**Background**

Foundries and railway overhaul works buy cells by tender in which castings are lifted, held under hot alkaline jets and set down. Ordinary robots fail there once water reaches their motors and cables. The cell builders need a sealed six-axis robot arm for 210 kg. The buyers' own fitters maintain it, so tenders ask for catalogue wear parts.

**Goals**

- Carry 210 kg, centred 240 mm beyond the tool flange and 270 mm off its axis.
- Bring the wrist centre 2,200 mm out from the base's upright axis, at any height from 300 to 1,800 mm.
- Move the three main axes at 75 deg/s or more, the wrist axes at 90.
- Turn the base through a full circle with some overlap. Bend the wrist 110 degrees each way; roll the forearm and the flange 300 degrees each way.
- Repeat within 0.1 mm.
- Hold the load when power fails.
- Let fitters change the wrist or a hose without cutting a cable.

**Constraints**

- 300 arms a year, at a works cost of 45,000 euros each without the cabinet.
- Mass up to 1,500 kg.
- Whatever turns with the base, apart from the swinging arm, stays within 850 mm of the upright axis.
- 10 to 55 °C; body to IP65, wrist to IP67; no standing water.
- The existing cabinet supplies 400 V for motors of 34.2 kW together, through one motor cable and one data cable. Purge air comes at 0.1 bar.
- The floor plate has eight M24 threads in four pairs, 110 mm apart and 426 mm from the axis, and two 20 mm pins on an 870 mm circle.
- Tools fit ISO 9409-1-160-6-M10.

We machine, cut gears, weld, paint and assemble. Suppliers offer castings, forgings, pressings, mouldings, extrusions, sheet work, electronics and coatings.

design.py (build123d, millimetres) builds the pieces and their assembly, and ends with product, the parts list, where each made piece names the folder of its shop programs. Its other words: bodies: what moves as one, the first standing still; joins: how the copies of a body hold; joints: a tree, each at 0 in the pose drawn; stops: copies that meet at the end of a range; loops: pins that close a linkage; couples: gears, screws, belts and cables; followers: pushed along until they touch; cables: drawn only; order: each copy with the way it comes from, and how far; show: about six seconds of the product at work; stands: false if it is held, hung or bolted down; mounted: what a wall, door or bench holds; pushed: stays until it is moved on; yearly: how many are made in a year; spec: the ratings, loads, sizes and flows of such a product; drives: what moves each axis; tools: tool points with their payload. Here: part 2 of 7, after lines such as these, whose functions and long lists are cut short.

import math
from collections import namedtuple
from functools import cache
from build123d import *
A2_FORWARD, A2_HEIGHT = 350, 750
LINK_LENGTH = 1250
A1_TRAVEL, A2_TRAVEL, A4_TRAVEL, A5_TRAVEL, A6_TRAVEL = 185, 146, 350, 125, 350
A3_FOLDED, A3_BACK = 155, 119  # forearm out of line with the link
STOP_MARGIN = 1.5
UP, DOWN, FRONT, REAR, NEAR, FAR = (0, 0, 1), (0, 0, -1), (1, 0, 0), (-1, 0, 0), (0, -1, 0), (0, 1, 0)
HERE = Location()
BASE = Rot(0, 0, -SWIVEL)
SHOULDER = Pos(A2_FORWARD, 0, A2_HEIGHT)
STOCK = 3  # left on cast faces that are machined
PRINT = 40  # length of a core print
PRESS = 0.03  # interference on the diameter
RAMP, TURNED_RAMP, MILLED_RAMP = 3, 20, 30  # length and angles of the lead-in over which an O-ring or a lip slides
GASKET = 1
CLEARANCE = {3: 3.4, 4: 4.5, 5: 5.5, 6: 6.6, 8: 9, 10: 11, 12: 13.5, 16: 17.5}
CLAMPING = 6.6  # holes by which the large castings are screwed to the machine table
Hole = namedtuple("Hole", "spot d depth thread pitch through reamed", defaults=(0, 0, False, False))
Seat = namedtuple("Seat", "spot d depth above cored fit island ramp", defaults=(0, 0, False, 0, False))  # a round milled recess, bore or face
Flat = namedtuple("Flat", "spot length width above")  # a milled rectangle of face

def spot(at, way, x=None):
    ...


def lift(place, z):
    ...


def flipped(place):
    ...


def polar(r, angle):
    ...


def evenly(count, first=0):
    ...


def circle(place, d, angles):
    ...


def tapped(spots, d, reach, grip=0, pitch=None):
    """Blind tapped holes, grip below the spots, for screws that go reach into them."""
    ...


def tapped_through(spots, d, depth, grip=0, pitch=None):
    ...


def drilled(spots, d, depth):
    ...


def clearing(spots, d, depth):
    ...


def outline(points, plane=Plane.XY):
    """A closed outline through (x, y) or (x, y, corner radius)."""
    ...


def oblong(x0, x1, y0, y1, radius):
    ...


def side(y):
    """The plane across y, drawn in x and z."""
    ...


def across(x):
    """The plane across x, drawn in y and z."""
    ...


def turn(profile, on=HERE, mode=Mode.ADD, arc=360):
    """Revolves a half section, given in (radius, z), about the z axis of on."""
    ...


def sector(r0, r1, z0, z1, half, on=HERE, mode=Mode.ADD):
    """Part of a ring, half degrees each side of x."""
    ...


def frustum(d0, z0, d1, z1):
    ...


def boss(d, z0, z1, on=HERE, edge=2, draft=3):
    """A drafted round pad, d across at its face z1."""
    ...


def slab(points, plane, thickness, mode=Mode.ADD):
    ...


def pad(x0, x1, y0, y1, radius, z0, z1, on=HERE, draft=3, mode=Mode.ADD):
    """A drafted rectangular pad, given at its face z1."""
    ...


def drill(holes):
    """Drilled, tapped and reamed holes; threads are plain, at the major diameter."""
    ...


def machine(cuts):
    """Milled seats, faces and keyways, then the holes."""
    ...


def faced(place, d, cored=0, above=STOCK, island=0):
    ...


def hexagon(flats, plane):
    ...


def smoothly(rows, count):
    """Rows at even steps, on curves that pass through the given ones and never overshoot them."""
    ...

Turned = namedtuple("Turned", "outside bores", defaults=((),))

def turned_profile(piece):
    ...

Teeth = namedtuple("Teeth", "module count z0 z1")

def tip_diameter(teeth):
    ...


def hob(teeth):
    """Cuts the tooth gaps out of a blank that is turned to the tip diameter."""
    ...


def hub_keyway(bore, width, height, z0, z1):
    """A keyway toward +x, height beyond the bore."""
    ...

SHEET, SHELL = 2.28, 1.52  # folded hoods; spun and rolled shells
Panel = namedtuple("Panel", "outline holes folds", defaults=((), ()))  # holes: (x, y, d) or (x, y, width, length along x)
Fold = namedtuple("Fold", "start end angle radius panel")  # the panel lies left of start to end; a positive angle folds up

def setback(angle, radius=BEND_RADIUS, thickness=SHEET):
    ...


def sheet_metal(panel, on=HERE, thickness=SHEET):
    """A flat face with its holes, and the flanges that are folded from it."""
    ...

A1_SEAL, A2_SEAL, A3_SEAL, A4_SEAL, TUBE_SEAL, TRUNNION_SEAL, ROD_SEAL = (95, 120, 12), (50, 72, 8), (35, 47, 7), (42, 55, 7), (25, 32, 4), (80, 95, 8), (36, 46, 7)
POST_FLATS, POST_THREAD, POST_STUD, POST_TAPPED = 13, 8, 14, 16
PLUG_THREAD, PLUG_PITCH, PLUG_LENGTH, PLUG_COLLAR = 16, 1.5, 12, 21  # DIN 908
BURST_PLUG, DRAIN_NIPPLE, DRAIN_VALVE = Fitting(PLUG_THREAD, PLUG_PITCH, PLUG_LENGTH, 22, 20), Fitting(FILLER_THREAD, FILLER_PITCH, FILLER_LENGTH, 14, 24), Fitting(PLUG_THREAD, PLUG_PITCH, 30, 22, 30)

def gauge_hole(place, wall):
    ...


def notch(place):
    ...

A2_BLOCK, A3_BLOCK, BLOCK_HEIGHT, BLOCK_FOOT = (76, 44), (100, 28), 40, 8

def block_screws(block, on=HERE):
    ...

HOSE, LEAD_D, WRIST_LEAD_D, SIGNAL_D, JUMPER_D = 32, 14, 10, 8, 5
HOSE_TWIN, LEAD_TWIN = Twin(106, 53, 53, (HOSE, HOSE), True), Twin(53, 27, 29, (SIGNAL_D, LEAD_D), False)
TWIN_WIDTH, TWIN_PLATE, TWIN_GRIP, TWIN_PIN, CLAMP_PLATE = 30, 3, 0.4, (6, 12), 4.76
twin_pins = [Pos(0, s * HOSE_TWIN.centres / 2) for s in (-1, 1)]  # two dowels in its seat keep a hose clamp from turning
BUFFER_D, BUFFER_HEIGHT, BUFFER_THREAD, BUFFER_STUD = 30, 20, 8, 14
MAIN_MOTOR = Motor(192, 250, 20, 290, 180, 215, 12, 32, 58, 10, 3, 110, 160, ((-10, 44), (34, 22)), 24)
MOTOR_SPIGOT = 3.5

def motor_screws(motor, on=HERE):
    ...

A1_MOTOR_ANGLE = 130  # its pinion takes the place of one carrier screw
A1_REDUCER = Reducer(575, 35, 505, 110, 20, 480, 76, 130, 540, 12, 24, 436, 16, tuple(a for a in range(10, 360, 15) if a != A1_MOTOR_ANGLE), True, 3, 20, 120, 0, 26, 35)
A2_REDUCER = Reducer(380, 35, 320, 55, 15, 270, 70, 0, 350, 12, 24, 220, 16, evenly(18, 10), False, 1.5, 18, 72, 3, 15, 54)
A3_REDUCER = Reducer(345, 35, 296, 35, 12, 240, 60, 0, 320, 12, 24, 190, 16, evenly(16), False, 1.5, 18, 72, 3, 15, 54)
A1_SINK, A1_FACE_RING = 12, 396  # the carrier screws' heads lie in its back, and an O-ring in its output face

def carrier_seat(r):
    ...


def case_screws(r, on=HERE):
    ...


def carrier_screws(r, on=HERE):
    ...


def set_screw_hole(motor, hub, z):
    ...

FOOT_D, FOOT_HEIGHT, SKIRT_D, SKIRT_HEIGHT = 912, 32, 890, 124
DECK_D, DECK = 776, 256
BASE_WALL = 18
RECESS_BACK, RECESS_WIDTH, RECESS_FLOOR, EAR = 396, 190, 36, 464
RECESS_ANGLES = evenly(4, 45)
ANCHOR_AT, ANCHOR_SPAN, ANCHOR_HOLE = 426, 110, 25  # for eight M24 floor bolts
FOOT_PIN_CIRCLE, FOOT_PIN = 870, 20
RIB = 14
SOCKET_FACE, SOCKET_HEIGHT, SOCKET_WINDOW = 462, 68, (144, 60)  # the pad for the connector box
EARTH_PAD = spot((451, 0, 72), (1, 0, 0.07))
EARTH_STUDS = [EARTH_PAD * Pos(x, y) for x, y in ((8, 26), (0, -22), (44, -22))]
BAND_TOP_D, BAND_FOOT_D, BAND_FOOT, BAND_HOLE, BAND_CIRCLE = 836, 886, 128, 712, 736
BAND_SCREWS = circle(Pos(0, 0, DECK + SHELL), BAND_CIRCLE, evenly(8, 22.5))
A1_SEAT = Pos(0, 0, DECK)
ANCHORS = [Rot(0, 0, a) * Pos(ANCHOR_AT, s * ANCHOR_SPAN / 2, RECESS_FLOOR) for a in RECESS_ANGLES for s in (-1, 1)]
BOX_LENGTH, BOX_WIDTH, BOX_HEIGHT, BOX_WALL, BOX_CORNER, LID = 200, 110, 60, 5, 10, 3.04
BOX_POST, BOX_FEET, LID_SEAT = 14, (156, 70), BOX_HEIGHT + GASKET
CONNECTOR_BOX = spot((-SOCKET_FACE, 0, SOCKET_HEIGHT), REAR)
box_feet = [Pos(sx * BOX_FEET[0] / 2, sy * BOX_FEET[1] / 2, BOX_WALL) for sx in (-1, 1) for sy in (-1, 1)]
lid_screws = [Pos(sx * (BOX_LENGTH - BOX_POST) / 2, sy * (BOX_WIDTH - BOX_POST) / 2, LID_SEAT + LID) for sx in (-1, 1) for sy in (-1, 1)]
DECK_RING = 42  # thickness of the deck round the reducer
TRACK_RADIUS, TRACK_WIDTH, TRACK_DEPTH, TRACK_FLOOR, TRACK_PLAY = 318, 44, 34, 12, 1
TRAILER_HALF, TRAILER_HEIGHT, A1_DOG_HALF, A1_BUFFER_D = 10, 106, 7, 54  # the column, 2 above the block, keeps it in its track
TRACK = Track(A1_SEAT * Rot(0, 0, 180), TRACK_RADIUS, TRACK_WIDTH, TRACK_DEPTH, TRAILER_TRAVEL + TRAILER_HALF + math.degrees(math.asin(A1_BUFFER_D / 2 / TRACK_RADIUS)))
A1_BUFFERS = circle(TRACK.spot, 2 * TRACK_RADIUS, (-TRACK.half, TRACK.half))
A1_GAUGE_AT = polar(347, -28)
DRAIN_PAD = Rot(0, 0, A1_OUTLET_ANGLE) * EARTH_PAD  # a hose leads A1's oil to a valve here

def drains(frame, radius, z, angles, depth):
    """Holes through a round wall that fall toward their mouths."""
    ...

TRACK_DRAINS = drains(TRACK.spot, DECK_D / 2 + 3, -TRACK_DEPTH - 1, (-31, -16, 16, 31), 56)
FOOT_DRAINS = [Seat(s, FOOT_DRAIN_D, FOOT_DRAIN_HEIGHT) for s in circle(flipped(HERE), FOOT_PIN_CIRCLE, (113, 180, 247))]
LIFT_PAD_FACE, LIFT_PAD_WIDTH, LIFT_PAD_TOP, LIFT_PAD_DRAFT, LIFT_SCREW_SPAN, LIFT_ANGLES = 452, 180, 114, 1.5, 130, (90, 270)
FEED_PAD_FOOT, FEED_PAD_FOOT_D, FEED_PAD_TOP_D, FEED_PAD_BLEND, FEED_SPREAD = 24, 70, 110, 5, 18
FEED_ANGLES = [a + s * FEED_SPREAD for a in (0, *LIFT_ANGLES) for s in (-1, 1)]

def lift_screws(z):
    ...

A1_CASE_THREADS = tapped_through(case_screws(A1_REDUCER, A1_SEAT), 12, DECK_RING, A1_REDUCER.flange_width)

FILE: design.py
BASE_CUTS = [
    faced(flipped(HERE), 2 * EAR + 30, 740),
    *[Hole(s, FOOT_PIN, 18, reamed=True) for s in circle(flipped(HERE), FOOT_PIN_CIRCLE, (90, 270))],
    faced(A1_SEAT, DECK_D + 6, A1_REDUCER.body - 12),
    Seat(A1_SEAT, A1_REDUCER.body, DECK_RING + 2, cored=A1_REDUCER.body - 12, fit=True, ramp=True),
    *[Seat(s, A1_BUFFER_D, TRACK_DEPTH) for s in A1_BUFFERS],
    TRACK,
    *TRACK_DRAINS,
    *FOOT_DRAINS,
    *tapped(lift_screws(20), 16, 22),
    *tapped_through(lift_screws(88), 16, 33),
    notch(A1_SEAT * Pos(*A1_GAUGE_AT)),
    *tapped_through([DRAIN_PAD], DRAIN_VALVE.thread, 28, pitch=DRAIN_VALVE.pitch),
    *drilled(ANCHORS, ANCHOR_HOLE, RECESS_FLOOR),
    *A1_CASE_THREADS,
    *tapped(BAND_SCREWS, 6, 11, SHELL),
    *tapped([CONNECTOR_BOX * s for s in box_feet], 6, 11, BOX_WALL),
    *tapped(EARTH_STUDS, 8, 12),
]


@cache
def base_body():
    with BuildPart() as body:
        turn([(0, -STOCK), (FOOT_D / 2, -STOCK), (FOOT_D / 2 - 1, FOOT_HEIGHT, 3), (FOOT_D / 2 - 6, FOOT_HEIGHT + 6, 3), (SKIRT_D / 2, SKIRT_HEIGHT, 6),
              (DECK_D / 2 + 6, SKIRT_HEIGHT + 2, 8), (DECK_D / 2, DECK + STOCK), (0, DECK + STOCK)])
        for a in RECESS_ANGLES:
            pad(RECESS_BACK + 3, EAR + 40, -RECESS_WIDTH / 2, RECESS_WIDTH / 2, 16, SKIRT_HEIGHT + 10, RECESS_FLOOR, Rot(0, 0, a), 1.5, Mode.SUBTRACT)
            pad(RECESS_BACK, EAR - 8, 6 - RECESS_WIDTH / 2, RECESS_WIDTH / 2 - 6, 24, -STOCK, RECESS_FLOOR, Rot(0, 0, a))
        for a in LIFT_ANGLES:
            pad(RECESS_BACK, LIFT_PAD_FACE, -LIFT_PAD_WIDTH / 2, LIFT_PAD_WIDTH / 2, 8, -STOCK, LIFT_PAD_TOP, Rot(0, 0, a), LIFT_PAD_DRAFT)
        pad(-14, 58, -36, 40, 10, -14, 0, EARTH_PAD, 0)
        pad(-18, 18, -46, 18, 8, -14, 0, DRAIN_PAD, 0)
        slab(oblong(-BOX_LENGTH / 2, BOX_LENGTH / 2, -STOCK - SOCKET_HEIGHT, BOX_WIDTH / 2, 2), Plane(spot((40 - SOCKET_FACE, 0, SOCKET_HEIGHT), REAR, NEAR)), 40)
    return body.part


@cache
def base_core():
    """The hollow under the deck, with the reducer's bore and the cable window."""
    bore, wall = A1_REDUCER.body / 2 - STOCK, DECK_D / 2 + 3 - BASE_WALL
    with BuildPart() as core:
        turn([(0, -PRINT), (412, -PRINT), (415, -STOCK), (415, 24, 4), (FOOT_D / 2 - 7 - BASE_WALL, 40, 6), (SKIRT_D / 2 - BASE_WALL, SKIRT_HEIGHT - BASE_WALL, 6),
              (wall + 3, SKIRT_HEIGHT - BASE_WALL + 2, 8), (wall - 2, DECK - 22, 10), (312, DECK - 22, 8), (290, DECK - DECK_RING, 8), (bore, DECK - DECK_RING), (bore, DECK + STOCK), (bore - 3, DECK + PRINT), (0, DECK + PRINT)])
        for a in FEED_ANGLES:
            turn(frustum(FEED_PAD_FOOT_D, FEED_PAD_FOOT, FEED_PAD_TOP_D, SKIRT_HEIGHT), Rot(0, 0, a) * Pos(FOOT_D / 2, 0), Mode.SUBTRACT)
            fillet(core.faces().sort_by_distance((*polar(FOOT_D / 2 - FEED_PAD_FOOT_D / 2, a), SKIRT_HEIGHT / 2))[0].edges(), FEED_PAD_BLEND)
        for a in RECESS_ANGLES:
            slab(oblong(RECESS_BACK - BASE_WALL, EAR + 40, -RECESS_WIDTH / 2 - 15, RECESS_WIDTH / 2 + 15, 20), Plane(Rot(0, 0, a) * Pos(0, 0, -STOCK)), SKIRT_HEIGHT + 20, Mode.SUBTRACT)
            slab([(bore + 8, DECK - 40), (wall - 30, SKIRT_HEIGHT - 10), (RECESS_BACK - 5, 40), (RECESS_BACK, DECK), (bore + 8, DECK)], Plane(Rot(0, 0, a) * Rot(90, 0, 0)).offset(-RIB / 2), RIB, Mode.SUBTRACT)
        sector(TRACK_RADIUS - 36, wall + 6, -TRACK_DEPTH - TRACK_FLOOR, 0, TRACK.half + 8, TRACK.spot, Mode.SUBTRACT)
        slab(oblong(-SOCKET_WINDOW[0] / 2, SOCKET_WINDOW[0] / 2, -SOCKET_WINDOW[1] / 2, SOCKET_WINDOW[1] / 2, 10), Plane(lift(CONNECTOR_BOX, -70)), 70)
    return core.part


def make_base():
    with BuildPart() as base:
        add(base_body())
        add(base_core(), mode=Mode.SUBTRACT)
        machine(BASE_CUTS)
    return base.part


def make_trailing_stop():
    half = (TRACK_WIDTH - TRACK_PLAY) / 2
    with BuildPart() as block:
        sector(TRACK_RADIUS - half, TRACK_RADIUS + half, 0, TRAILER_HEIGHT, TRAILER_HALF)
    return block.part


BAND_RADIUS = 4
BAND_SLOPE = math.atan2(BAND_FOOT_D - BAND_TOP_D, 2 * (DECK - BAND_FOOT))
BAND_HOLES = clearing(circle(flipped(Pos(0, 0, -SHELL)), BAND_CIRCLE, evenly(8, 22.5)), 6, SHELL)


def make_base_band():
    """A spun cone; z runs down it from the underside of its flange."""
    foot, height, out, up = BAND_FOOT_D / 2, DECK - BAND_FOOT, SHELL * math.cos(BAND_SLOPE), SHELL * math.sin(BAND_SLOPE)
    with BuildPart() as band:
        turn([(BAND_HOLE / 2, 0), (BAND_TOP_D / 2, 0, BAND_RADIUS), (foot, height), (foot + out, height - up), (BAND_TOP_D / 2 + SHELL * math.tan(math.pi / 4 - BAND_SLOPE / 2), -SHELL, BAND_RADIUS + SHELL), (BAND_HOLE / 2, -SHELL)])
        drill(BAND_HOLES)
    return band.part


def box_room():
    """The inside of a box, round its four corner posts."""
    x, y, px, py = BOX_LENGTH / 2 - BOX_WALL, BOX_WIDTH / 2 - BOX_WALL, BOX_LENGTH / 2 - BOX_POST, BOX_WIDTH / 2 - BOX_POST
    quarter = [(x, py - 6, BOX_ROOM_CORNER), (px - 6, y, BOX_ROOM_CORNER)]
    return quarter + [(-a, b, r) for a, b, r in quarter[::-1]] + [(-a, -b, r) for a, b, r in quarter] + [(a, -b, r) for a, b, r in quarter[::-1]]


BOX_ROOM_CORNER, BOX_DRAFT, BOX_FLOOR = 8, 1.2, (172, 92)  # the floor is milled flat over this much, for the seals and posts on it
BOX_FACES = [Flat(on, BOX_LENGTH + 20, BOX_WIDTH + 20, STOCK) for on in (flipped(HERE), Pos(0, 0, BOX_HEIGHT))]
BOX_CUTS = [Flat(Pos(0, 0, BOX_WALL), *BOX_FLOOR, STOCK), *clearing(box_feet, 6, BOX_WALL), *tapped(lid_screws, 5, 9, GASKET + LID)]
# The harness goes in ready-made, plugs first, through a window in the box's back. A split frame then seals the window, and a split clamp behind it takes the pull and twist of A1
CABLE_WINDOW = oblong(-56, 56, -27, 27, 14)
ENTRY_ROW = {"air": (-50, SIGNAL_D), "A1": (-27.5, LEAD_D), "hose": (0, HOSE), "A2": (27.5, LEAD_D), "data": (50, SIGNAL_D)}  # place, diameter
ENTRY_FRAME, ENTRY_SCREWS, ENTRY_CLAMP, ENTRY_CLAMP_SCREW, ENTRY_SINK = (140, 72, 10), (61, 20), (136, 26, 25), 39.5, 6
CLAMP_SQUEEZE = 0.5
entry_screws = [Pos(sx * ENTRY_SCREWS[0], sy * ENTRY_SCREWS[1]) for sy in (1, -1) for sx in (-1, 1)]
CONNECTOR_BOX_CUTS = [*clearing([lift(s, BOX_WALL) for s in entry_screws], 5, BOX_WALL), *BOX_CUTS]
ENTRY_CLAMP_OUTLINE = [(-ENTRY_CLAMP[0] / 2, 0), (ENTRY_CLAMP[0] / 2, 0), (ENTRY_CLAMP[0] / 2, ENTRY_CLAMP[1], 6), (-ENTRY_CLAMP[0] / 2, ENTRY_CLAMP[1], 6)]
ENTRY_CLAMP_HEAD = spot((ENTRY_CLAMP_SCREW, ENTRY_CLAMP[1] - ENTRY_SINK, -ENTRY_CLAMP[2] / 2), FAR)
ENTRY_CLAMP_BORES = [Seat(Pos(x, 0), d - CLAMP_SQUEEZE, ENTRY_CLAMP[2] + 0.5) for x, d in sorted(ENTRY_ROW.values(), key=lambda entry: entry[1])]
ENTRY_CLAMP_MOUTHS = [Seat(flipped(lift(bore.spot, -ENTRY_CLAMP[2])), bore.d, 2 * RAMP, ramp=True) for bore in ENTRY_CLAMP_BORES]
ENTRY_CLAMP_CUTS = [*ENTRY_CLAMP_BORES, Seat(lift(ENTRY_CLAMP_HEAD, ENTRY_SINK), 9.5, ENTRY_SINK), *clearing([ENTRY_CLAMP_HEAD], 5, ENTRY_CLAMP[1] - ENTRY_SINK),
                    *tapped([spot((-ENTRY_CLAMP_SCREW, 0, -ENTRY_CLAMP[2] / 2), NEAR), *entry_screws[:2]], 5, 10)]


def box_core():
    with BuildPart() as core:
        extrude(outline(box_room(), Plane.XY.offset(BOX_WALL + STOCK)), BOX_HEIGHT - BOX_WALL)
        fillet(core.faces().sort_by(Axis.Z)[0].edges(), 2)
    return core.part


@cache
def box_casting(entry_stock):
    """One whose side wall takes cable entries is cast thicker there."""
    with BuildPart() as box:
        pad(-BOX_LENGTH / 2, BOX_LENGTH / 2, -BOX_WIDTH / 2 - entry_stock, BOX_WIDTH / 2, BOX_CORNER, -STOCK, BOX_HEIGHT + STOCK, draft=BOX_DRAFT)
        add(box_core(), mode=Mode.SUBTRACT)
    return box.part


def make_box(cuts, window=None, entry_stock=0):
    with BuildPart() as box:
        add(box_casting(entry_stock))
        if window:
            slab(window, Plane.XY, BOX_WALL, Mode.SUBTRACT)
        machine(BOX_FACES + cuts)
    return box.part


def make_connector_box():
    return make_box(CONNECTOR_BOX_CUTS, CABLE_WINDOW)


def make_cable_entry_frame():
    """Both halves with their gasket and slit inserts, drawn as one"""
    length, width, height = ENTRY_FRAME
    with BuildPart() as frame:
        slab(oblong(-length / 2, length / 2, -width / 2, width / 2, 8), Plane.XY, height)
        drill([h for x, d in ENTRY_ROW.values() for h in drilled([Pos(x, 0, height)], d - TWIN_GRIP, height)] + clearing([lift(s, height) for s in entry_screws], 5, height))
    return frame.part


@cache
def make_base_clamp_half():
    """One of two like halves; z = 0 lies against the connector box, or in the second pair against the harness bracket."""
    with BuildPart() as half:
        slab(ENTRY_CLAMP_OUTLINE, Plane.XY.offset(-ENTRY_CLAMP[2]), ENTRY_CLAMP[2])
        machine(ENTRY_CLAMP_CUTS + ENTRY_CLAMP_MOUTHS)
    return half.part


# Panel connectors, each held by its nut behind the panel
Socket = namedtuple("Socket", "at d flange height panel tail", defaults=(LID, 6))
MOTOR_SOCKET, DATA_SOCKET, AIR_INLET = Socket((0, 0), 72, 86, 48, tail=14), Socket((65, 0), 25, 34, 30), Socket((-65, 0), 14, 19, 22)
HOSE_SOCKET, ARM_POWER_SOCKET, ARM_SIGNAL_SOCKET = Socket(None, 32, 39, 20, BOX_WALL), Socket(None, 40, 48, 18, 3), Socket(None, 32, 39, 18, 3)
SOCKET_FLANGE, SOCKET_BARREL, PLUG_NUT, HOSE_PLUG = 5, 4, 10, 40  # the barrel is this much wider than the panel's thread, and takes a plug's coupling nut
lid_holes = [(s.position.X, s.position.Y, CLEARANCE[5]) for s in lid_screws]
BOX_LID = Panel(oblong(-BOX_LENGTH / 2, BOX_LENGTH / 2, -BOX_WIDTH / 2, BOX_WIDTH / 2, BOX_CORNER), lid_holes)
CONNECTOR_LID = BOX_LID._replace(holes=lid_holes + [(*at, d + 0.4) for at, d, *_ in (MOTOR_SOCKET, DATA_SOCKET, AIR_INLET)])
SOCKET_NUT = 5


@cache
def make_box_gasket():
    with BuildPart() as gasket:
        sheet_metal(BOX_LID, thickness=GASKET)
        slab(box_room(), Plane.XY, GASKET, Mode.SUBTRACT)
    return gasket.part


def make_connector_lid():
    with BuildPart() as lid:
        sheet_metal(CONNECTOR_LID, thickness=LID)
    return lid.part


@cache
def make_socket(socket):
    """z runs outward from the back of the panel."""
    _, d, flange, height, panel, tail = socket
    barrel, top = (d + SOCKET_BARREL) / 2, panel + SOCKET_FLANGE
    with BuildPart() as body:
        turn([(d / 2, -tail), (d / 2, panel), (flange / 2, panel), (flange / 2, top, 0.3), (barrel, top), (barrel, height, 1), (0.42 * d, height), (0.42 * d, height / 2), (0, height / 2), (0, -tail)])
    return body.part


@cache
def make_hose_plug(d):
    """The plug on a hose's end, with its coupling nut; z runs from the socket's flange."""
    barrel, nut = (d + SOCKET_BARREL) / 2, d / 2 + 5
    with BuildPart() as plug:
        turn([(barrel, 0), (nut, 0, 0.5), (nut, 22, 1.5), (HOSE / 2 + 3, 22), (HOSE / 2 + 3, HOSE_PLUG, 1), (HOSE / 2, HOSE_PLUG), (HOSE / 2, 24), (0, 24), (0, PLUG_NUT + 1), (barrel, PLUG_NUT + 1)])
    return plug.part


@cache
def make_socket_nut(socket):
    with BuildPart() as nut:
        extrude(hexagon(socket.d + 6, Plane.XY), -SOCKET_NUT)
        turn(frustum(socket.d, -SOCKET_NUT, socket.d, 0), mode=Mode.SUBTRACT)
    return nut.part


def socket_place(socket):
    return BASE * CONNECTOR_BOX * Pos(*socket.at, LID_SEAT)


# ================================================================ rotating column
COLUMN_SKIRT_D, COLUMN_FOOT, COLUMN_LEDGE = 850, 264, 324
BEAD_D, BEAD_TOP, TRAY_D, TRAY_RIM = 784, 360, 762, 443
TRAY_FLOOR, TRAY_UNDERSIDE, TRAY_WALL = 348, 330, 13
A1_FACE = DECK + A1_REDUCER.out
HUB_RADIUS, HUB_TOP, DOME_RADIUS, DOME_TOP, GEAR_ROOM_RADIUS, GEAR_ROOM_TOP = 258, 376, 201, 392, 188, 376
A1_MOTOR_FACE = 400
A1_CENTRES = A1_REDUCER.module * (A1_REDUCER.pinion + A1_REDUCER.gear) / 2
A1_PAD = Pos(*polar(A1_CENTRES, A1_MOTOR_ANGLE), A1_MOTOR_FACE)
A1_MOTOR = flipped(A1_PAD) * Rot(0, 0, -90)
A1_ROTOR = flipped(A1_PAD * Rot(0, 0, A1_MOTOR_ANGLE + 180 / A1_REDUCER.pinion))
A1_GRIP = A1_REDUCER.back + A1_REDUCER.out - A1_SINK
A1_BOLTS = [flipped(lift(s, -A1_GRIP)) for s in carrier_screws(A1_REDUCER, A1_SEAT)]
MOTOR_PAD_D, PINION_ROOM = 252, 72
CABLE_TUBE = Turned([(95, 140, 376, RAMP, 0), (96 + 3 * PRESS, 376, 400), (101, 400, 406)], [(86, 140, 406)])
EDGE_GUARDS = [flipped(Pos(0, 0, CABLE_TUBE.bores[0][1])), Pos(0, 0, CABLE_TUBE.bores[0][2])]

A2_BOSS_D, A2_BOSS_FACE, A2_BOSS_BACK, A2_MOTOR_FACE = 384, -125, 10, 30
A2_SEAT = spot((A2_FORWARD, A2_BOSS_FACE, A2_HEIGHT), NEAR)
A2_PAD = spot((A2_FORWARD, A2_MOTOR_FACE, A2_HEIGHT), FAR)
A2_MOTOR = flipped(A2_PAD) * Rot(0, 0, 90)
A2_GEAR_ROOM, GEAR_ROOM_D, A2_SEAL_DEPTH = 75, 256, 60
# Upright: height, front, rear, near and far face
UPRIGHT = [(340, 372, 95, -35, 185), (425, 374, 100, -35, 178), (600, 462, 135, -35, 28), (720, 520, 168, -35, -2)]
UPRIGHT_WALL, UPRIGHT_WINDOW = 17, spot((215, 90, 470), FAR)
CROWN = Pos(A2_FORWARD - 20, -14, A2_HEIGHT + A2_BOSS_D / 2 + 26)  # the highest face, on which the casting stands for milling
GUARD_LUG = [(370, 338), (446, 338, 10), (446, 470, 10), (385, 470)]
GUARD_FACE, GUARD_LUG_THICKNESS, GUARD = -30, 24, 4.76
GUARD_SCREWS = [spot((x, GUARD_FACE - GUARD, z), NEAR) for x, z in ((410, 356), (432, 356), (428, 440))]

PIVOT, BALANCE_PLANE = (-430, 750), -250  # level with A2, so that the counterbalance pulls through A2 with the link upright
CLEVIS_GAP, CLEVIS_FACE, CLEVIS_BACK, CLEVIS_RADIUS = 46, -300, -197, 50
PIN_D, PIN_HEAD_D, PIN_HEAD, PIN_CIRCLE = 40, 68, 6, 54
# The horn's two cheeks run out as ribs along the hub, on a plinth that joins hub and tray wall
HORN = [(150, 340), (150, HUB_TOP + 2), (-160, 408, 70), (-185, 590, 60), (-380, 665, 20), (-380, 800, 48), (-480, 800, 48), (-480, 690, 60), (-318, 420, 60), (-270, 332)]
HORN_SLOT = [(160, HUB_TOP), (160, 820), (-500, 820), (-500, 690), (-452, 690), (-292, 424, 30), (-262, HUB_TOP, 20)]
PLINTH_ANGLE, PLINTH_HALF = 247.5, 52.5
PIVOT_PIN = spot((PIVOT[0], CLEVIS_FACE, PIVOT[1]), NEAR)
TOP_POST_SEAT = spot((PIVOT[0], CLEVIS_BACK - 15, 800), UP)
HORN_THREADS = [spot((-436, CLEVIS_FACE, z), NEAR) for z in (654, 690)]  # for the bracket of the counterbalance hood
HORN_CHEEK = 32
HORN_CLAMPING = [spot((x, y, z), way) for y, way in ((CLEVIS_FACE, NEAR), (CLEVIS_BACK, FAR)) for x, z in ((-370, 625), (-300, 590))]
# The tray and the hollow of the upright drain outward, over the skirt. The holes in the tray's floor hold the casting for milling, take M12 eyebolts at 45, 165 and 285 degrees to lift it, and are then plugged
TRAY_DRAINS = drains(HERE, BEAD_D / 2 + 1, TRAY_FLOOR - 1, (5, 62, 115, 150, 188, 304), 48)
TRAY_THREADS = [h for z, d, angles in ((TRAY_FLOOR, 640, (45, 75, 100, 165, 186, 305, 318)), (HUB_TOP, 690, (255, 285))) for h in tapped_through(circle(Pos(0, 0, z), d, angles), 12, z - TRAY_UNDERSIDE)]
TRAY_CLAMP = Pos(212, -170, 420) * Rot(0, 0, -66)
TRAY_EARTH = TRAY_CLAMP * Pos(-30, 0)
RESOLVER_BOX = Pos(-284, -60, 446) * Rot(0, 0, 90)
HOOD_FEET = [Pos(x, 352, TRAY_RIM) for x in (-60, 60)]
OIL_PLUGS = [Pos(*polar(140, 200), DOME_TOP), Pos(*polar(140, 290), DOME_TOP), *[A2_PAD * Pos(0, y) for y in (-112, 112)]]
# A2's stop: a block on the boss with a buffer on either side, between two dogs of the link
A2_STOP_RADIUS, A2_STOP_PLANE, A2_STOP_ANGLE, A2_STOP_SPREAD, DOG_HALF = 220, -134, 136, 28, 23
A2_GAUGE_RADIUS, A2_GAUGE_SEAT, MASTERING_ANGLE = 214, -98, 90  # A2 and A3 are mastered with the link upright and the forearm level
COLUMN_GAUGES = [Pos(*A1_GAUGE_AT, TRAY_FLOOR), SHOULDER * Rot(0, -A2_STOP_ANGLE, 0) * spot((A2_GAUGE_RADIUS, A2_GAUGE_SEAT, 0), FAR)]

def buffer_seat(angle, radius, y, way, along):
    """Where the buffer stands that a dog meets at angle, turning up (way 1) or down."""
    return Rot(0, -angle, 0) * spot((radius, y, way * (DOG_HALF + 2 + BLOCK_HEIGHT)), (0, 0, -way), along)


def stop_block(angles, r0, r1, wall=0):
    """The outline, in x and z, between the seats of two buffers."""
    return [(p.X, p.Z) for angle, way, radii in zip(angles, (1, -1), ((r0, r1), (r1, r0))) for p in (lift(buffer_seat(angle, r, 0, way, FRONT), -wall).position for r in radii)]


A2_STOPS = (A2_STOP_ANGLE - A2_STOP_SPREAD, A2_STOP_ANGLE + A2_STOP_SPREAD)
A2_BUFFERS = [SHOULDER * buffer_seat(angle, A2_STOP_RADIUS, A2_STOP_PLANE, way, FAR) for angle, way in zip(A2_STOPS, (1, -1))]


def tray_wall(angle, z):
    """A spot on the tray's drafted outside."""
    lean = 2 / (TRAY_RIM - BEAD_TOP - 2)
    return Rot(0, 0, angle) * spot((TRAY_D / 2 - 1 + lean * (TRAY_RIM - z), 0, z), (1, 0, lean), FAR)


TRAY_POST = tray_wall(-90, 410)  # it steadies the counterbalance hood


UPRIGHT_LEAN = math.atan2(UPRIGHT[2][2] - UPRIGHT[1][2], UPRIGHT[2][0] - UPRIGHT[1][0])


def upright_rear(y, z):
    """A spot on the upright's leaning rear wall; x runs up the wall."""
    return Pos(UPRIGHT[1][2] + (z - UPRIGHT[1][0]) * math.tan(UPRIGHT_LEAN), y, z) * Rot(0, math.degrees(UPRIGHT_LEAN) - 90, 0)


# The harness hangs straight down A1 from a clamp under the column hood, and twists between that and the cable tube's lower mouth
TWIST_FOOT, TWIST_LENGTH = CABLE_TUBE.bores[0][1], 550
HARNESS_SHELF = Pos(0, 0, TWIST_FOOT + TWIST_LENGTH + ENTRY_CLAMP[2])
HARNESS_THREADS, HARNESS_PINS = [upright_rear(0, z) for z in (520, 585)], [upright_rear(y, 550) for y in (-18, 18)]
HOSE_CLIP = upright_rear(105, 475)  # it keeps the power hose's way down clear of the twisting lines


def pin_screws(on):
    return circle(lift(on, PIN_HEAD), PIN_CIRCLE, evenly(3, 90))


def pin_seat(on):
    return [faced(on, PIN_HEAD_D + 4), Seat(on, PIN_D, CLEVIS_BACK - CLEVIS_FACE + 2, cored=PIN_D - 12, fit=True), *tapped(pin_screws(on), 6, 10, PIN_HEAD)]


def motor_seat(on, motor, place, reach):
    return [Seat(on, motor.spigot, MOTOR_SPIGOT + 1, fit=True), *tapped(motor_screws(motor, place), motor.screw, reach, motor.flange)]


COLUMN_CUTS = [
    faced(flipped(Pos(0, 0, A1_FACE - 7)), 2 * HUB_RADIUS + 8, 2 * GEAR_ROOM_RADIUS),
    Seat(flipped(Pos(0, 0, A1_FACE - 7)), carrier_seat(A1_REDUCER), 7, cored=2 * GEAR_ROOM_RADIUS, fit=True),
    faced(A1_PAD, MOTOR_PAD_D + 8),
    *motor_seat(A1_PAD, MAIN_MOTOR, A1_MOTOR, 20),
    Seat(lift(A1_PAD, -MOTOR_SPIGOT - 1), PINION_ROOM, 57.5),
    faced(Pos(0, 0, A1_MOTOR_FACE), 134, 86),
    Seat(Pos(0, 0, A1_MOTOR_FACE), 96, 26, cored=86, fit=True),
    *tapped(A1_BOLTS, 16, 26, A1_GRIP),
    *tapped_through(OIL_PLUGS[:2], PLUG_THREAD, DOME_TOP - GEAR_ROOM_TOP, pitch=PLUG_PITCH),
    faced(A2_SEAT, A2_BOSS_D + 6, A2_REDUCER.body - 10),
    Seat(A2_SEAT, A2_REDUCER.body, A2_REDUCER.back + 1, cored=A2_REDUCER.body - 10, fit=True, ramp=True),
    *tapped(case_screws(A2_REDUCER, A2_SEAT), 12, 25, A2_REDUCER.flange_width),
    *pin_seat(PIVOT_PIN),
    faced(A2_PAD, MOTOR_PAD_D + 8, 168),
    *[c._replace(cored=168) if isinstance(c, Seat) else c for c in motor_seat(A2_PAD, MAIN_MOTOR, A2_MOTOR, 20)],
    Seat(lift(A2_PAD, -A2_SEAL_DEPTH), A2_SEAL[1], A2_SEAL[2], cored=54, fit=True),
    *tapped_through(OIL_PLUGS[2:], PLUG_THREAD, A2_MOTOR_FACE - A2_BOSS_FACE - A2_GEAR_ROOM, pitch=PLUG_PITCH),
    *tapped([TOP_POST_SEAT, CROWN], POST_THREAD, POST_STUD),
    *tapped(HORN_THREADS, 8, 15.5),
    *tapped([RESOLVER_BOX * s for s in box_feet], 6, 11, BOX_WALL),
    *tapped(HOOD_FEET, 8, 15),
    *tapped_through([TRAY_POST], 8, TRAY_WALL + 2),
    gauge_hole(COLUMN_GAUGES[0], TRAY_FLOOR - TRAY_UNDERSIDE),
    gauge_hole(COLUMN_GAUGES[1], A2_BLOCK[0] + 2),
    *tapped([TRAY_CLAMP], 8, 14),
    *[Hole(TRAY_CLAMP * s, TWIN_PIN[0], 6, reamed=True) for s in twin_pins],
    *tapped([TRAY_EARTH], 8, 12),
    *tapped_through([HOSE_CLIP, HARNESS_THREADS[0]], 8, UPRIGHT_WALL),
    *tapped(HARNESS_THREADS[1:], 8, 15.5),
    *[Hole(s, TWIN_PIN[0], 8, reamed=True) for s in HARNESS_PINS],
    *tapped_through(GUARD_SCREWS, 8, GUARD_LUG_THICKNESS, GUARD),
    *drilled(HORN_CLAMPING, CLAMPING, HORN_CHEEK),
    *TRAY_DRAINS,
    *TRAY_THREADS,
    *tapped([s for seat in A2_BUFFERS for s in block_screws(A2_BLOCK, seat)], 8, 12, BLOCK_FOOT),
]


def upright_section(row, wall=0):
    z, front, rear, near, far = row
    shoulder = min(0.55 * (far - near), far - near - 28)
    corners = [(rear + wall, near + wall), (front - wall, near + wall), (front - wall, far - shoulder - wall / 2), (front - 0.6 * shoulder - wall / 2 - 30, far - wall), (rear + wall, far - wall)]
    return outline([(x, y, 8) for x, y in corners], Plane.XY.offset(z))


@cache
def column_casting():
    skirt, tray = COLUMN_SKIRT_D / 2, TRAY_D / 2
    with BuildPart() as upright:
        loft([upright_section(row) for row in UPRIGHT], ruled=True)
        inner = [UPRIGHT[0], UPRIGHT[1], [a + 0.8 * (b - a) for a, b in zip(UPRIGHT[1], UPRIGHT[2])]]
        loft([upright_section(row, UPRIGHT_WALL) for row in inner], ruled=True, mode=Mode.SUBTRACT)
        turn(frustum(90, 0, 90, 110), UPRIGHT_WINDOW, Mode.SUBTRACT)
    with BuildPart() as horn:
        slab(HORN, side(CLEVIS_BACK), CLEVIS_BACK - CLEVIS_FACE)
        boss(PIN_HEAD_D + 2, -1, STOCK, PIVOT_PIN, 1)
        slab(HORN_SLOT, side(BALANCE_PLANE + CLEVIS_GAP / 2), CLEVIS_GAP, Mode.SUBTRACT)
        turn(frustum(PIN_D - 8, -120, PIN_D - 8, 10), PIVOT_PIN, Mode.SUBTRACT)
    with BuildPart() as column:
        turn([(skirt - 12, COLUMN_FOOT), (skirt, COLUMN_FOOT), (skirt - 2, COLUMN_LEDGE, 5), (BEAD_D / 2 + 1, COLUMN_LEDGE + 6, 4), (BEAD_D / 2, BEAD_TOP, 6), (tray + 1, BEAD_TOP + 2, 3), (tray - 1, TRAY_RIM, 4),
              (tray - TRAY_WALL, TRAY_RIM, 4), (tray - TRAY_WALL - 3, TRAY_FLOOR, 8), (HUB_RADIUS + 2, TRAY_FLOOR, 6), (HUB_RADIUS - 2, HUB_TOP, 6), (DOME_RADIUS, HUB_TOP), (DOME_RADIUS - 1, DOME_TOP, 8),
              (65, DOME_TOP, 3), (64, A1_MOTOR_FACE + STOCK), (45, A1_MOTOR_FACE + STOCK), (44, GEAR_ROOM_TOP), (GEAR_ROOM_RADIUS, GEAR_ROOM_TOP, 3), (GEAR_ROOM_RADIUS + 1, A1_FACE - 7 - STOCK), (HUB_RADIUS, A1_FACE - 7 - STOCK),
              (HUB_RADIUS + 8, TRAY_UNDERSIDE, 4), (tray - 10, TRAY_UNDERSIDE, 8), (tray + 6, COLUMN_LEDGE - 8, 8), (skirt - 14, COLUMN_LEDGE - 12, 6)])
        boss(MOTOR_PAD_D, TRAY_FLOOR - 4 - A1_MOTOR_FACE, STOCK, A1_PAD)
        sector(HUB_RADIUS - 12, tray - 6, TRAY_FLOOR - 4, HUB_TOP, PLINTH_HALF, Rot(0, 0, PLINTH_ANGLE))
        sector(TRACK_RADIUS - TRACK_WIDTH / 2, TRACK_RADIUS + TRACK_WIDTH / 2, COLUMN_FOOT + 2, TRAY_UNDERSIDE + 2, A1_DOG_HALF)
        pad(-44, 18, -36, 36, 10, TRAY_FLOOR - 2 - TRAY_CLAMP.position.Z, 0, TRAY_CLAMP)
        add([upright.part, horn.part])
        turn([(0, A1_FACE - 12), (GEAR_ROOM_RADIUS, A1_FACE - 12), (GEAR_ROOM_RADIUS - 1, GEAR_ROOM_TOP), (0, GEAR_ROOM_TOP)], mode=Mode.SUBTRACT)
        back, motor = A2_BOSS_FACE - A2_BOSS_BACK, A2_BOSS_FACE - A2_MOTOR_FACE - STOCK
        turn([(0, STOCK), (A2_BOSS_D / 2, STOCK), (A2_BOSS_D / 2, back, 6), (MOTOR_PAD_D / 2 + 1, back), (MOTOR_PAD_D / 2, motor), (0, motor)], A2_SEAT)
        turn([(MOTOR_PAD_D / 2, motor), (MOTOR_PAD_D / 2 + 3, back + 45, 10), (A2_BOSS_D / 2 - 22, back + 45, 10), (A2_BOSS_D / 2 - 18, motor - 30), (MOTOR_PAD_D / 2, motor - 30)], A2_SEAT, Mode.SUBTRACT)
        body, seal = A2_REDUCER.body / 2 - STOCK, A2_BOSS_FACE - A2_MOTOR_FACE + A2_SEAL_DEPTH
        turn([(0, STOCK), (body, STOCK), (body, -A2_REDUCER.back - 1), (GEAR_ROOM_D / 2, -A2_REDUCER.back - 1), (GEAR_ROOM_D / 2, -A2_GEAR_ROOM, 3), (28, -A2_GEAR_ROOM), (28, seal), (85, seal, 8), (87, motor), (0, motor)], A2_SEAT, Mode.SUBTRACT)
        pad(-26, 26, -21, 21, 8, -36, 0, CROWN)
        slab(GUARD_LUG, side(GUARD_FACE + GUARD_LUG_THICKNESS), GUARD_LUG_THICKNESS - 2)
        for s in GUARD_SCREWS:
            boss(19, -3, 0, lift(s, -GUARD), 1)
        for inner, y, length in ((A2_STOP_RADIUS - 24, A2_GAUGE_SEAT, A2_BLOCK[0] + 2), (A2_BOSS_D / 2 - 22, A2_BOSS_FACE + 85, 82)):
            slab(stop_block(A2_STOPS, inner, A2_STOP_RADIUS + 24), Plane(SHOULDER * Location(side(y))), length)
        turn(frustum(34, 0, 38, 60), COLUMN_GAUGES[1], Mode.SUBTRACT)
        for s in box_feet:
            boss(22, TRAY_FLOOR - 2 - RESOLVER_BOX.position.Z, 0, lift(RESOLVER_BOX * s, -BOX_WALL))
        for s in HOOD_FEET:
            pad(-13, 16, -14, 14, 5, TRAY_FLOOR - 2 - TRAY_RIM, 0, s * Rot(0, 0, math.degrees(math.atan2(s.position.Y, s.position.X))), 1.5)
    return column.part


def make_column():
    with BuildPart() as column:
        add(column_casting())
        machine(COLUMN_CUTS)
    return column.part


def make_cable_tube():
    with BuildPart() as tube:
        turn(turned_profile(CABLE_TUBE))
    return tube.part


@cache
def make_edge_guard():
    """A rounded bush in each mouth of the cable tube."""
    r = CABLE_TUBE.bores[0][0] / 2
    with BuildPart() as guard:
        turn([(r - 3, -20, 1), (r - 1, -20), (r + 0.4, -16), (r + 0.4, 0), (r + 3, 0), (r + 3, 8, 1), (r - 3, 8, 4.5)])
    return guard.part


# Pinions of the main axes; z runs from the motor's flange face.
PINION_HUB, PINION_FOOT, PINION_SCREW_AT, PINION_BORE_END, PINION_HUB_END, PINION_NECK, HOB_RUN_OUT = 50, 6, 17, 61, 70, 21, 14


def main_pinion(r, tip, shaft=None):
    teeth = Teeth(r.module, r.pinion, tip - r.width - 1, tip)
    sealed = [(PINION_HUB, PINION_FOOT, PINION_HUB_END), (shaft, PINION_HUB_END, teeth.z0 - HOB_RUN_OUT, 0, RAMP)] if shaft else [(PINION_HUB, PINION_FOOT, PINION_HUB_END, 0, RAMP)]
    steps = [*sealed, (PINION_NECK, teeth.z0 - HOB_RUN_OUT, teeth.z0), (tip_diameter(teeth), teeth.z0, tip)]
    return Turned(steps, [(MAIN_MOTOR.shaft + 0.02, PINION_FOOT, PINION_BORE_END), (0, PINION_BORE_END, tip)]), teeth


A1_TEETH = Teeth(A1_REDUCER.module, A1_REDUCER.pinion, 31, 59)
A1_PINION = Turned([(PINION_HUB, PINION_FOOT, A1_TEETH.z0), (tip_diameter(A1_TEETH), A1_TEETH.z0, A1_TEETH.z1)], [(MAIN_MOTOR.shaft + 0.02, PINION_FOOT, A1_TEETH.z1)]), A1_TEETH
A2_PINION = main_pinion(A2_REDUCER, A2_MOTOR_FACE - A2_BOSS_FACE - A2_REDUCER.back)
PINION_PILOT = Hole(flipped(Pos(0, 0, PINION_FOOT)), 25, PINION_BORE_END - PINION_FOOT + 1)
PINION_SCREW_HOLE = set_screw_hole(MAIN_MOTOR, PINION_HUB, PINION_SCREW_AT)


def make_main_pinion(blank, teeth):
    with BuildPart() as pinion:
        turn(turned_profile(blank))
        hob(teeth)
        hub_keyway(MAIN_MOTOR.shaft, MAIN_MOTOR.key + 0.02, MAIN_MOTOR.key_out + 0.3, PINION_FOOT, min(blank.bores[0][2], MAIN_MOTOR.shaft_length + 1))
        drill(PINION_SCREW_HOLE + ([PINION_PILOT] if len(blank.bores) > 1 else []))
    return pinion.part


def make_a1_pinion():
    return make_main_pinion(*A1_PINION)


def make_a2_pinion():
    return make_main_pinion(*A2_PINION)


GUARD_TOP, GUARD_LEAN, GUARD_LENGTH, GUARD_WIDTH, GUARD_BEND = (459, 528), 9, 268, 135, 5


def guard_edge(along):
    return GUARD_TOP[0] + along * math.sin(math.radians(GUARD_LEAN)), GUARD_TOP[1] - along * math.cos(math.radians(GUARD_LEAN))


STOP_GUARD = Panel([(396, 340, 4), guard_edge(190), guard_edge(54), (412, 474, 4)], [(s.position.X, s.position.Z, CLEARANCE[8]) for s in GUARD_SCREWS],
                   [Fold(guard_edge(54), guard_edge(190), -90, GUARD_BEND, Panel([(0, 0), (136, 0), (136, 6), (GUARD_LENGTH - 54, 6, 4), (GUARD_LENGTH - 54, GUARD_WIDTH, 8), (-54, GUARD_WIDTH, 8), (-54, 6, 4), (0, 6)]))])


def make_stop_guard():
    with BuildPart() as guard:
        sheet_metal(STOP_GUARD, thickness=GUARD)
    return guard.part


# The harness bracket: a shelf with a window for the lines and their plugs, and a leg that lies on the upright
SHELF_WIDTH, SHELF_REAR, SHELF_WINDOW, SHELF_BEND, SHELF_TOE = 72, -72, (54, 118), 6, 15
SHELF_FOLD, SHELF_CORNER = 90 + math.degrees(UPRIGHT_LEAN), upright_rear(0, HARNESS_SHELF.position.Z + GUARD)


def harness_bracket_panels():
    half, back = SHELF_WIDTH / 2, setback(SHELF_FOLD, SHELF_BEND, GUARD)
    edge = SHELF_CORNER.position.X - back
    holes = [(half - s.position.Y, -(SHELF_CORNER.inverse() * s).position.X - back, d) for spots, d in ((HARNESS_THREADS, CLEARANCE[8]), (HARNESS_PINS, TWIN_PIN[0] + 0.4)) for s in spots]
    length = holes[0][1] + SHELF_TOE
    leg = Panel([(0, 0), (SHELF_WIDTH, 0), (SHELF_WIDTH, length, 8), (0, length, 8)], holes)
    return Panel([(SHELF_REAR, -half, 8), (edge, -half), (edge, half), (SHELF_REAR, half, 8)], [(0, 0, *SHELF_WINDOW), *[(s.position.X, s.position.Y, CLEARANCE[5]) for s in entry_screws]],
                 [Fold((edge, half), (edge, -half), -SHELF_FOLD, SHELF_BEND, leg)])


HARNESS_BRACKET = harness_bracket_panels()


def make_harness_bracket():
    with BuildPart() as bracket:
        sheet_metal(HARNESS_BRACKET, thickness=GUARD)
    return bracket.part


# The resolver box: conduit and cable entries in its long wall, and the board on four posts
BOARD_LENGTH, BOARD_WIDTH, BOARD, BOARD_CORNER, BOARD_RISE, BOARD_SCREWS = 136, 90, 1.6, 3, 8, (126, 80)
SUPPLY_PLUG, RESOLVER_PLUGS = (46, 36), {axis: (19.5 * (axis - 3.5), -35) for axis in range(1, 7)}
BOARD_PLACE = lift(RESOLVER_BOX, BOX_WALL + BOARD_RISE) * Rot(0, 0, 180)
board_posts = [Pos(sx * BOARD_SCREWS[0] / 2, sy * BOARD_SCREWS[1] / 2, BOX_WALL) for sx in (-1, 1) for sy in (-1, 1)]
ENTRY_HEIGHT = 37
box_entries = [spot((x, -BOX_WIDTH / 2, ENTRY_HEIGHT), NEAR) for x in (-50, -8, 18, 44, 70)]
ENTRY_STOCK = 2
ENTRY_FACE = Flat(spot((0, -BOX_WIDTH / 2, BOX_HEIGHT / 2), NEAR), BOX_LENGTH + 20, BOX_HEIGHT + 20, ENTRY_STOCK + 2)
RESOLVER_BOX_CUTS = [*BOX_CUTS, *tapped_through(board_posts, 3, BOX_WALL), Seat(box_entries[0], HOSE_SOCKET.d + 0.4, BOX_WALL + 1), *tapped_through(box_entries[1:], 16, BOX_WALL, pitch=1.5)]


def make_resolver_box():
    return make_box([ENTRY_FACE, *RESOLVER_BOX_CUTS], entry_stock=ENTRY_STOCK)


def make_resolver_lid():
    with BuildPart() as lid:
        sheet_metal(BOX_LID, thickness=LID)
    return lid.part


def make_resolver_board():
    with BuildPart() as board:
        slab(oblong(-BOARD_LENGTH / 2, BOARD_LENGTH / 2, -BOARD_WIDTH / 2, BOARD_WIDTH / 2, BOARD_CORNER), Plane.XY, BOARD)
        drill(drilled([Pos(s.position.X, s.position.Y, BOARD) for s in board_posts], 3.2, BOARD))
    return board.part


@cache
def make_board_post():
    with BuildPart() as post:
        extrude(hexagon(5.5, Plane.XY), BOARD_RISE)
        turn(frustum(3, -BOX_WALL, 3, 0))
        turn(frustum(3, 2, 3, BOARD_RISE), mode=Mode.SUBTRACT)
    return post.part


@cache
def make_gland():
    with BuildPart() as gland:
        extrude(hexagon(20, Plane.XY), 5)
        turn([(0, -BOX_WALL), (8, -BOX_WALL), (8, 2), (9.5, 2), (9.5, 22, 4), (0, 22)])
        turn(frustum(SIGNAL_D + 0.5, -BOX_WALL, SIGNAL_D + 0.5, 22), mode=Mode.SUBTRACT)
    return gland.part


# ================================================================ link
LINK_PARTING, LINK_PAD, LINK_SEAT, LINK_FLOOR, LINK_WALL = -200, -187, -195, -225, 17
# Along the link: outer face, inner face, front and back at the outer face, front and back at the parting
LINK_ROWS = [
    (-50, -292, -191, 112, 112, 150, 150),
    (100, -312, -191, 135, 168, 176, 200),
    (220, -336, -191, 130, 146, 186, 188),
    (340, -352, -128, 120, 115, 189, 178),
    (420, -358, -118, 115, 109, 187, 173),
    (510, -360, -118, 112, 108, 181, 170),
    (620, -360, -142, 110, 108, 175, 167),
    (760, -360, -191, 109, 107, 167, 162),
    (950, -360, -191, 108, 107, 157, 155),
    (1090, -357, -191, 109, 109, 149, 149),
    (1200, -338, -191, 117, 117, 145, 145),
    (1290, -286, -191, 120, 120, 137, 137),
    (1350, -236, -191, 92, 92, 102, 102),
]
FOOT_RING_D, FOOT_RIM_D, FOOT_RIM, FOOT_OPENING = 350, 308, -304, 272
HEAD_D, HEAD_RIM, HEAD_OPENING, HEAD_WELL = 304, -248, 226, 242
LINK_PIN_AT = (15, 195)
LINK_HOLE_AT, LINK_HOLE_D = 658, 56
LINK_BOSSES, LINK_BOSS_D, LINK_BOSS_FACE = [(LINK_HOLE_AT + sx * 75, sz * 78) for sx in (-1, 1) for sz in (-1, 1)], 36, -369  # four M8 eyebolts in them lift the link
LINK_DRAIN_FACE = -126  # clamping holes in line with the bosses stay open as drains
LINK_PLATE = (1088, 1126, -58, 58)  # the pad for the type plate
COVER_FACE = -371
COVER_BOSSES = [(237, -12), (240, -40), (314, -76), (332, -104)]
LINK_INSIDE, EAR_BACK = -191, -240
A2_DOGS = [Rot(0, -a, 0) * spot((A2_STOP_RADIUS, 0, 0), FAR) for a in (A2_STOPS[0] - A2_TRAVEL - STOP_MARGIN, A2_STOPS[1] + STOP_MARGIN)]  # the second stands on an ear behind the foot
A3_STOP_RADIUS, A3_STOP_PLANE, A3_DOG_FACE, BACK_DOG = 228, -172, -159, 30
A3_DOGS = [Pos(LINK_LENGTH, 0) * Rot(0, a, 0) * spot((-A3_STOP_RADIUS, 0, 0), FAR) for a in (0, BACK_DOG)]
A3_STOPS = (A3_FOLDED - 180 + STOP_MARGIN, 180 - A3_BACK - STOP_MARGIN - BACK_DOG)  # where the dogs meet their buffers, seen from the forearm
LINK_FOOT, LINK_HEAD = spot((0, 0, 0), NEAR), spot((LINK_LENGTH, 0, 0), NEAR)  # z runs outward from the robot's middle plane
LINK_PIN = spot((LINK_PIN_AT[0], CLEVIS_FACE, LINK_PIN_AT[1]), NEAR)
FOOT_BOLTS = circle(lift(LINK_FOOT, -LINK_FLOOR), A2_REDUCER.carrier_circle, A2_REDUCER.carrier_angles)
HEAD_BOLTS = circle(lift(LINK_HEAD, -LINK_FLOOR), A3_REDUCER.carrier_circle, A3_REDUCER.carrier_angles)
COVER_SCREWS = [spot((x, COVER_FACE - SHEET, z), NEAR) for x, z in COVER_BOSSES]
HOSE_CLAMP = lift(LINK_HEAD, -LINK_FLOOR) * Pos(-42, 6)
CLAMP_SPAN = 98
CLAMP_SCREWS = [HOSE_CLAMP * Pos(0, s * CLAMP_SPAN / 2) for s in (-1, 1)]
A3_GAUGE_RADIUS, A3_GAUGE_SEAT, A3_NOTCH_ANGLE = 195, -218, 3
LINK_GAUGE = Pos(LINK_LENGTH, 0) * Rot(0, MASTERING_ANGLE - A3_NOTCH_ANGLE, 0) * spot((A3_GAUGE_RADIUS, A3_GAUGE_SEAT, 0), NEAR)
# Two posts reach through the foot cap, and carry the plate on which the hoses' clamp stands
FOOT_POST, FOOT_POST_SPAN = 29, 28
FOOT_CLAMP_AT = Pos(75, 22) * Rot(0, 0, -10)
foot_posts = [FOOT_CLAMP_AT, FOOT_CLAMP_AT * Pos(-FOOT_POST_SPAN, 0)]
FOOT_CLAMP = lift(LINK_FOOT, FOOT_POST + CLAMP_PLATE - LINK_FLOOR) * FOOT_CLAMP_AT
LINK_EARTH = spot((180, -340, 10), NEAR)
APRON = 203  # from the link's middle to the shoulder cover's front
APRON_BUFFER = spot((40, LINK_PARTING, SHEET + BUFFER_HEIGHT - APRON), DOWN)
FOOT_CAP, FOOT_CAP_D, FOOT_CAP_HEIGHT = lift(LINK_FOOT, -LINK_FLOOR), 254, 26

LINK_CUTS = [
    faced(flipped(lift(LINK_FOOT, -LINK_PAD)), FOOT_RING_D + 6),
    Seat(flipped(lift(LINK_FOOT, -LINK_PAD)), carrier_seat(A2_REDUCER), LINK_PAD - LINK_SEAT, fit=True),
    faced(flipped(lift(LINK_HEAD, -LINK_PAD)), HEAD_D + 6),
    Seat(flipped(lift(LINK_HEAD, -LINK_PAD)), carrier_seat(A3_REDUCER), LINK_PAD - LINK_SEAT, fit=True),
    faced(FOOT_CAP, FOOT_CAP_D + 5),
    faced(lift(LINK_HEAD, -LINK_FLOOR), A3_REDUCER.carrier_circle + 28),
    *clearing(FOOT_BOLTS + HEAD_BOLTS, 16, LINK_SEAT - LINK_FLOOR),
    *pin_seat(LINK_PIN),
    *tapped(COVER_SCREWS, 6, 11, SHEET),
    *tapped_through([spot((x, LINK_BOSS_FACE, z), NEAR) for x, z in LINK_BOSSES], 8, 30),
    *drilled([spot((x, LINK_DRAIN_FACE, z), FAR) for x, z in LINK_BOSSES], CLAMPING, 78),
    *tapped(CLAMP_SCREWS, 6, 11),
    gauge_hole(LINK_GAUGE, LINK_INSIDE - A3_GAUGE_SEAT),
    notch(Rot(0, MASTERING_ANGLE - A2_STOP_ANGLE, 0) * spot((A2_GAUGE_RADIUS, LINK_INSIDE, 0), FAR)),
    *tapped([LINK_EARTH], 8, 12),
    *tapped([FOOT_CAP, *[FOOT_CAP * s for s in foot_posts]], POST_THREAD, POST_STUD),
    *tapped([APRON_BUFFER], BUFFER_THREAD, BUFFER_STUD),
]


def link_section(row):
    x, outer, inner, front, back, wide_front, wide_back = row
    lean = 0.1 * (inner - LINK_PARTING)
    return outline([(inner, lean - wide_front, 5), (LINK_PARTING, -wide_front), (outer, -front, 14), (outer, back, 14), (LINK_PARTING, wide_back), (inner, wide_back - lean, 5)], across(x))


def link_hollow(row):
    x, outer, inner, front, back, wide_front, wide_back = row
    near, far = outer + LINK_WALL, inner - LINK_WALL
    knee = far + 0.3 * (near - far)
    share, lean = (LINK_PARTING - knee) / (LINK_PARTING - outer), 0.1 * (inner - LINK_PARTING) + 3
    half = lambda narrow, wide: [(far, wide - LINK_WALL - lean), (knee, wide + share * (narrow - wide) - LINK_WALL - 1), (near, narrow - 0.8 * LINK_WALL, 14)]
    return outline([(y, -z, *r) for y, z, *r in half(front, wide_front)] + half(back, wide_back)[::-1], across(x))

@cache
def link_body():
    pin_x, pin_z = LINK_PIN_AT
    with BuildPart() as body:
        loft([link_section(row) for row in smoothly(LINK_ROWS, 29)])
        turn([(0, -LINK_PAD - STOCK), (FOOT_RING_D / 2 - 1, -LINK_PAD - STOCK), (FOOT_RING_D / 2, -LINK_PARTING), (FOOT_RIM_D / 2, -FOOT_RIM, 8), (0, -FOOT_RIM)], LINK_FOOT)
        turn([(0, -LINK_PAD - STOCK), (HEAD_D / 2 - 1, -LINK_PAD - STOCK), (HEAD_D / 2, -LINK_PARTING), (HEAD_D / 2 - 4, -HEAD_RIM, 6), (0, -HEAD_RIM)], LINK_HEAD)
        lug = lambda g: [(-80 - g, 110), (190, 110), (190, 140 + g), (pin_x + 30, pin_z + CLEVIS_RADIUS + 8 + g, CLEVIS_RADIUS + g), (pin_x - 62 - g, pin_z + 36 + g, CLEVIS_RADIUS + g)]
        loft([outline(lug(4), side(LINK_PARTING)), outline(lug(0), side(CLEVIS_FACE - 1))], ruled=True)
        boss(PIN_HEAD_D + 2, -4, STOCK, LINK_PIN, 1)
        for x, z in LINK_BOSSES:
            boss(LINK_BOSS_D, -16, 0, spot((x, LINK_BOSS_FACE, z), NEAR), 3, 12)
        for s in COVER_SCREWS:
            boss(20, -48, 0, lift(s, -SHEET))
        boss(22, -22, 0, APRON_BUFFER, 1)
        pad(*LINK_PLATE, 10, 345, 364, LINK_FOOT, 10)
        boss(28, -20, 0, LINK_EARTH)
        for dog in A2_DOGS:
            pad(-A2_BLOCK[1] / 2, A2_BLOCK[1] / 2, -DOG_HALF, DOG_HALF, 6, LINK_PARTING, A2_STOP_PLANE + A2_BLOCK[0] / 2, dog, 1.5)
        for dog in A3_DOGS:
            pad(-A3_BLOCK[0] / 2, A3_BLOCK[0] / 2, -DOG_HALF - 1, DOG_HALF + 1, 6, LINK_PARTING, A3_DOG_FACE, dog)
        ear = lambda g: [(-62, -52 - g), (26 + g, -28 - g, 8), (26 + g, 28 + g, 8), (-62, 52 + g)]
        loft([outline(ear(g), Plane(lift(A2_DOGS[1], y))) for y, g in ((EAR_BACK, 0), (LINK_PARTING, 2), (LINK_INSIDE, 1.5))], ruled=True)
        ear = lambda g: [(-55, -26 - g), (16 + g, -15 - g, 8), (16 + g, 15 + g, 8), (-55, 26 + g)]
        loft([outline(ear(g), Plane(lift(LINK_GAUGE, A3_GAUGE_SEAT - y))) for y, g in ((A3_GAUGE_SEAT, 0), (LINK_PARTING, 1), (LINK_INSIDE, 0.5))], ruled=True)
    return body.part


@cache
def link_core():
    """The hollow of the beam, open through both rings and the hole in its side."""
    rows = [row for row in smoothly(LINK_ROWS, 29) if 50 < row[0] < 1210]
    with BuildPart() as core:
        loft([link_hollow(row) for row in rows])
        for on, d in ((LINK_FOOT, FOOT_OPENING), (LINK_HEAD, HEAD_WELL)):
            turn([(0, 150), (d / 2 + 40, 150), (d / 2 + 40, 200), (d / 2 + 12, -LINK_FLOOR + STOCK), (0, -LINK_FLOOR + STOCK)], on, Mode.SUBTRACT)
        slab([(-40, 140), (110, 118), (230, 150), (230, 260), (-40, 260)], side(-180), 150, Mode.SUBTRACT)
        pad(-50, 50, -40, 45, 20, -180, EAR_BACK + 10, A2_DOGS[0], 20, Mode.SUBTRACT)
        turn([(0, STOCK - LINK_FLOOR), (FOOT_OPENING / 2 - 5, STOCK - LINK_FLOOR, 4), (FOOT_OPENING / 2, 345), (FOOT_OPENING / 2 - 3, 385), (0, 385)], LINK_FOOT)
        turn([(0, STOCK - LINK_FLOOR), (HEAD_WELL / 2 - 2, STOCK - LINK_FLOOR, 4), (HEAD_WELL / 2, 262), (HEAD_OPENING / 2, 320), (HEAD_OPENING / 2, 362), (HEAD_OPENING / 2 - 3, 400), (0, 400)], LINK_HEAD)
        turn([(0, 320), (LINK_HOLE_D / 2, 320), (LINK_HOLE_D / 2, 362), (LINK_HOLE_D / 2 - 2, 400), (0, 400)], LINK_FOOT * Pos(LINK_HOLE_AT, 0))
    return core.part


@cache
def link_slot():
    """The room between the cheeks of the lug, in which the counterbalance's eye swings."""
    with BuildPart() as room:
        with BuildSketch(side(BALANCE_PLANE + CLEVIS_GAP / 2)):
            Polygon((-150, 105), (-30, 140), (70, 140), (200, 190), (200, 290), (-150, 290), align=None)
            Circle(FOOT_OPENING / 2 + 13, mode=Mode.SUBTRACT)
        extrude(amount=CLEVIS_GAP)
        turn(frustum(PIN_D - 8, -108, PIN_D - 8, STOCK), LINK_PIN)
    return room.part


def make_link():
    with BuildPart() as link:
        add(link_body())
        add(link_core(), mode=Mode.SUBTRACT)
        add(link_slot(), mode=Mode.SUBTRACT)
        machine(LINK_CUTS)
    return link.part


CLAMP_PLATE_OUTLINE = [(x, s * y, r) for s in (-1, 1) for x, y, r in ((-FOOT_POST_SPAN - 12, 12, 8), (-TWIN_WIDTH / 2, 22, 6), (-TWIN_WIDTH / 2, HOSE_TWIN.length / 2, 3), (TWIN_WIDTH / 2, HOSE_TWIN.length / 2, 3))[::-s]]
CLAMP_PLATE_BLANK = Panel(CLAMP_PLATE_OUTLINE, [(x, 0, CLEARANCE[8]) for x in (0, -FOOT_POST_SPAN)])
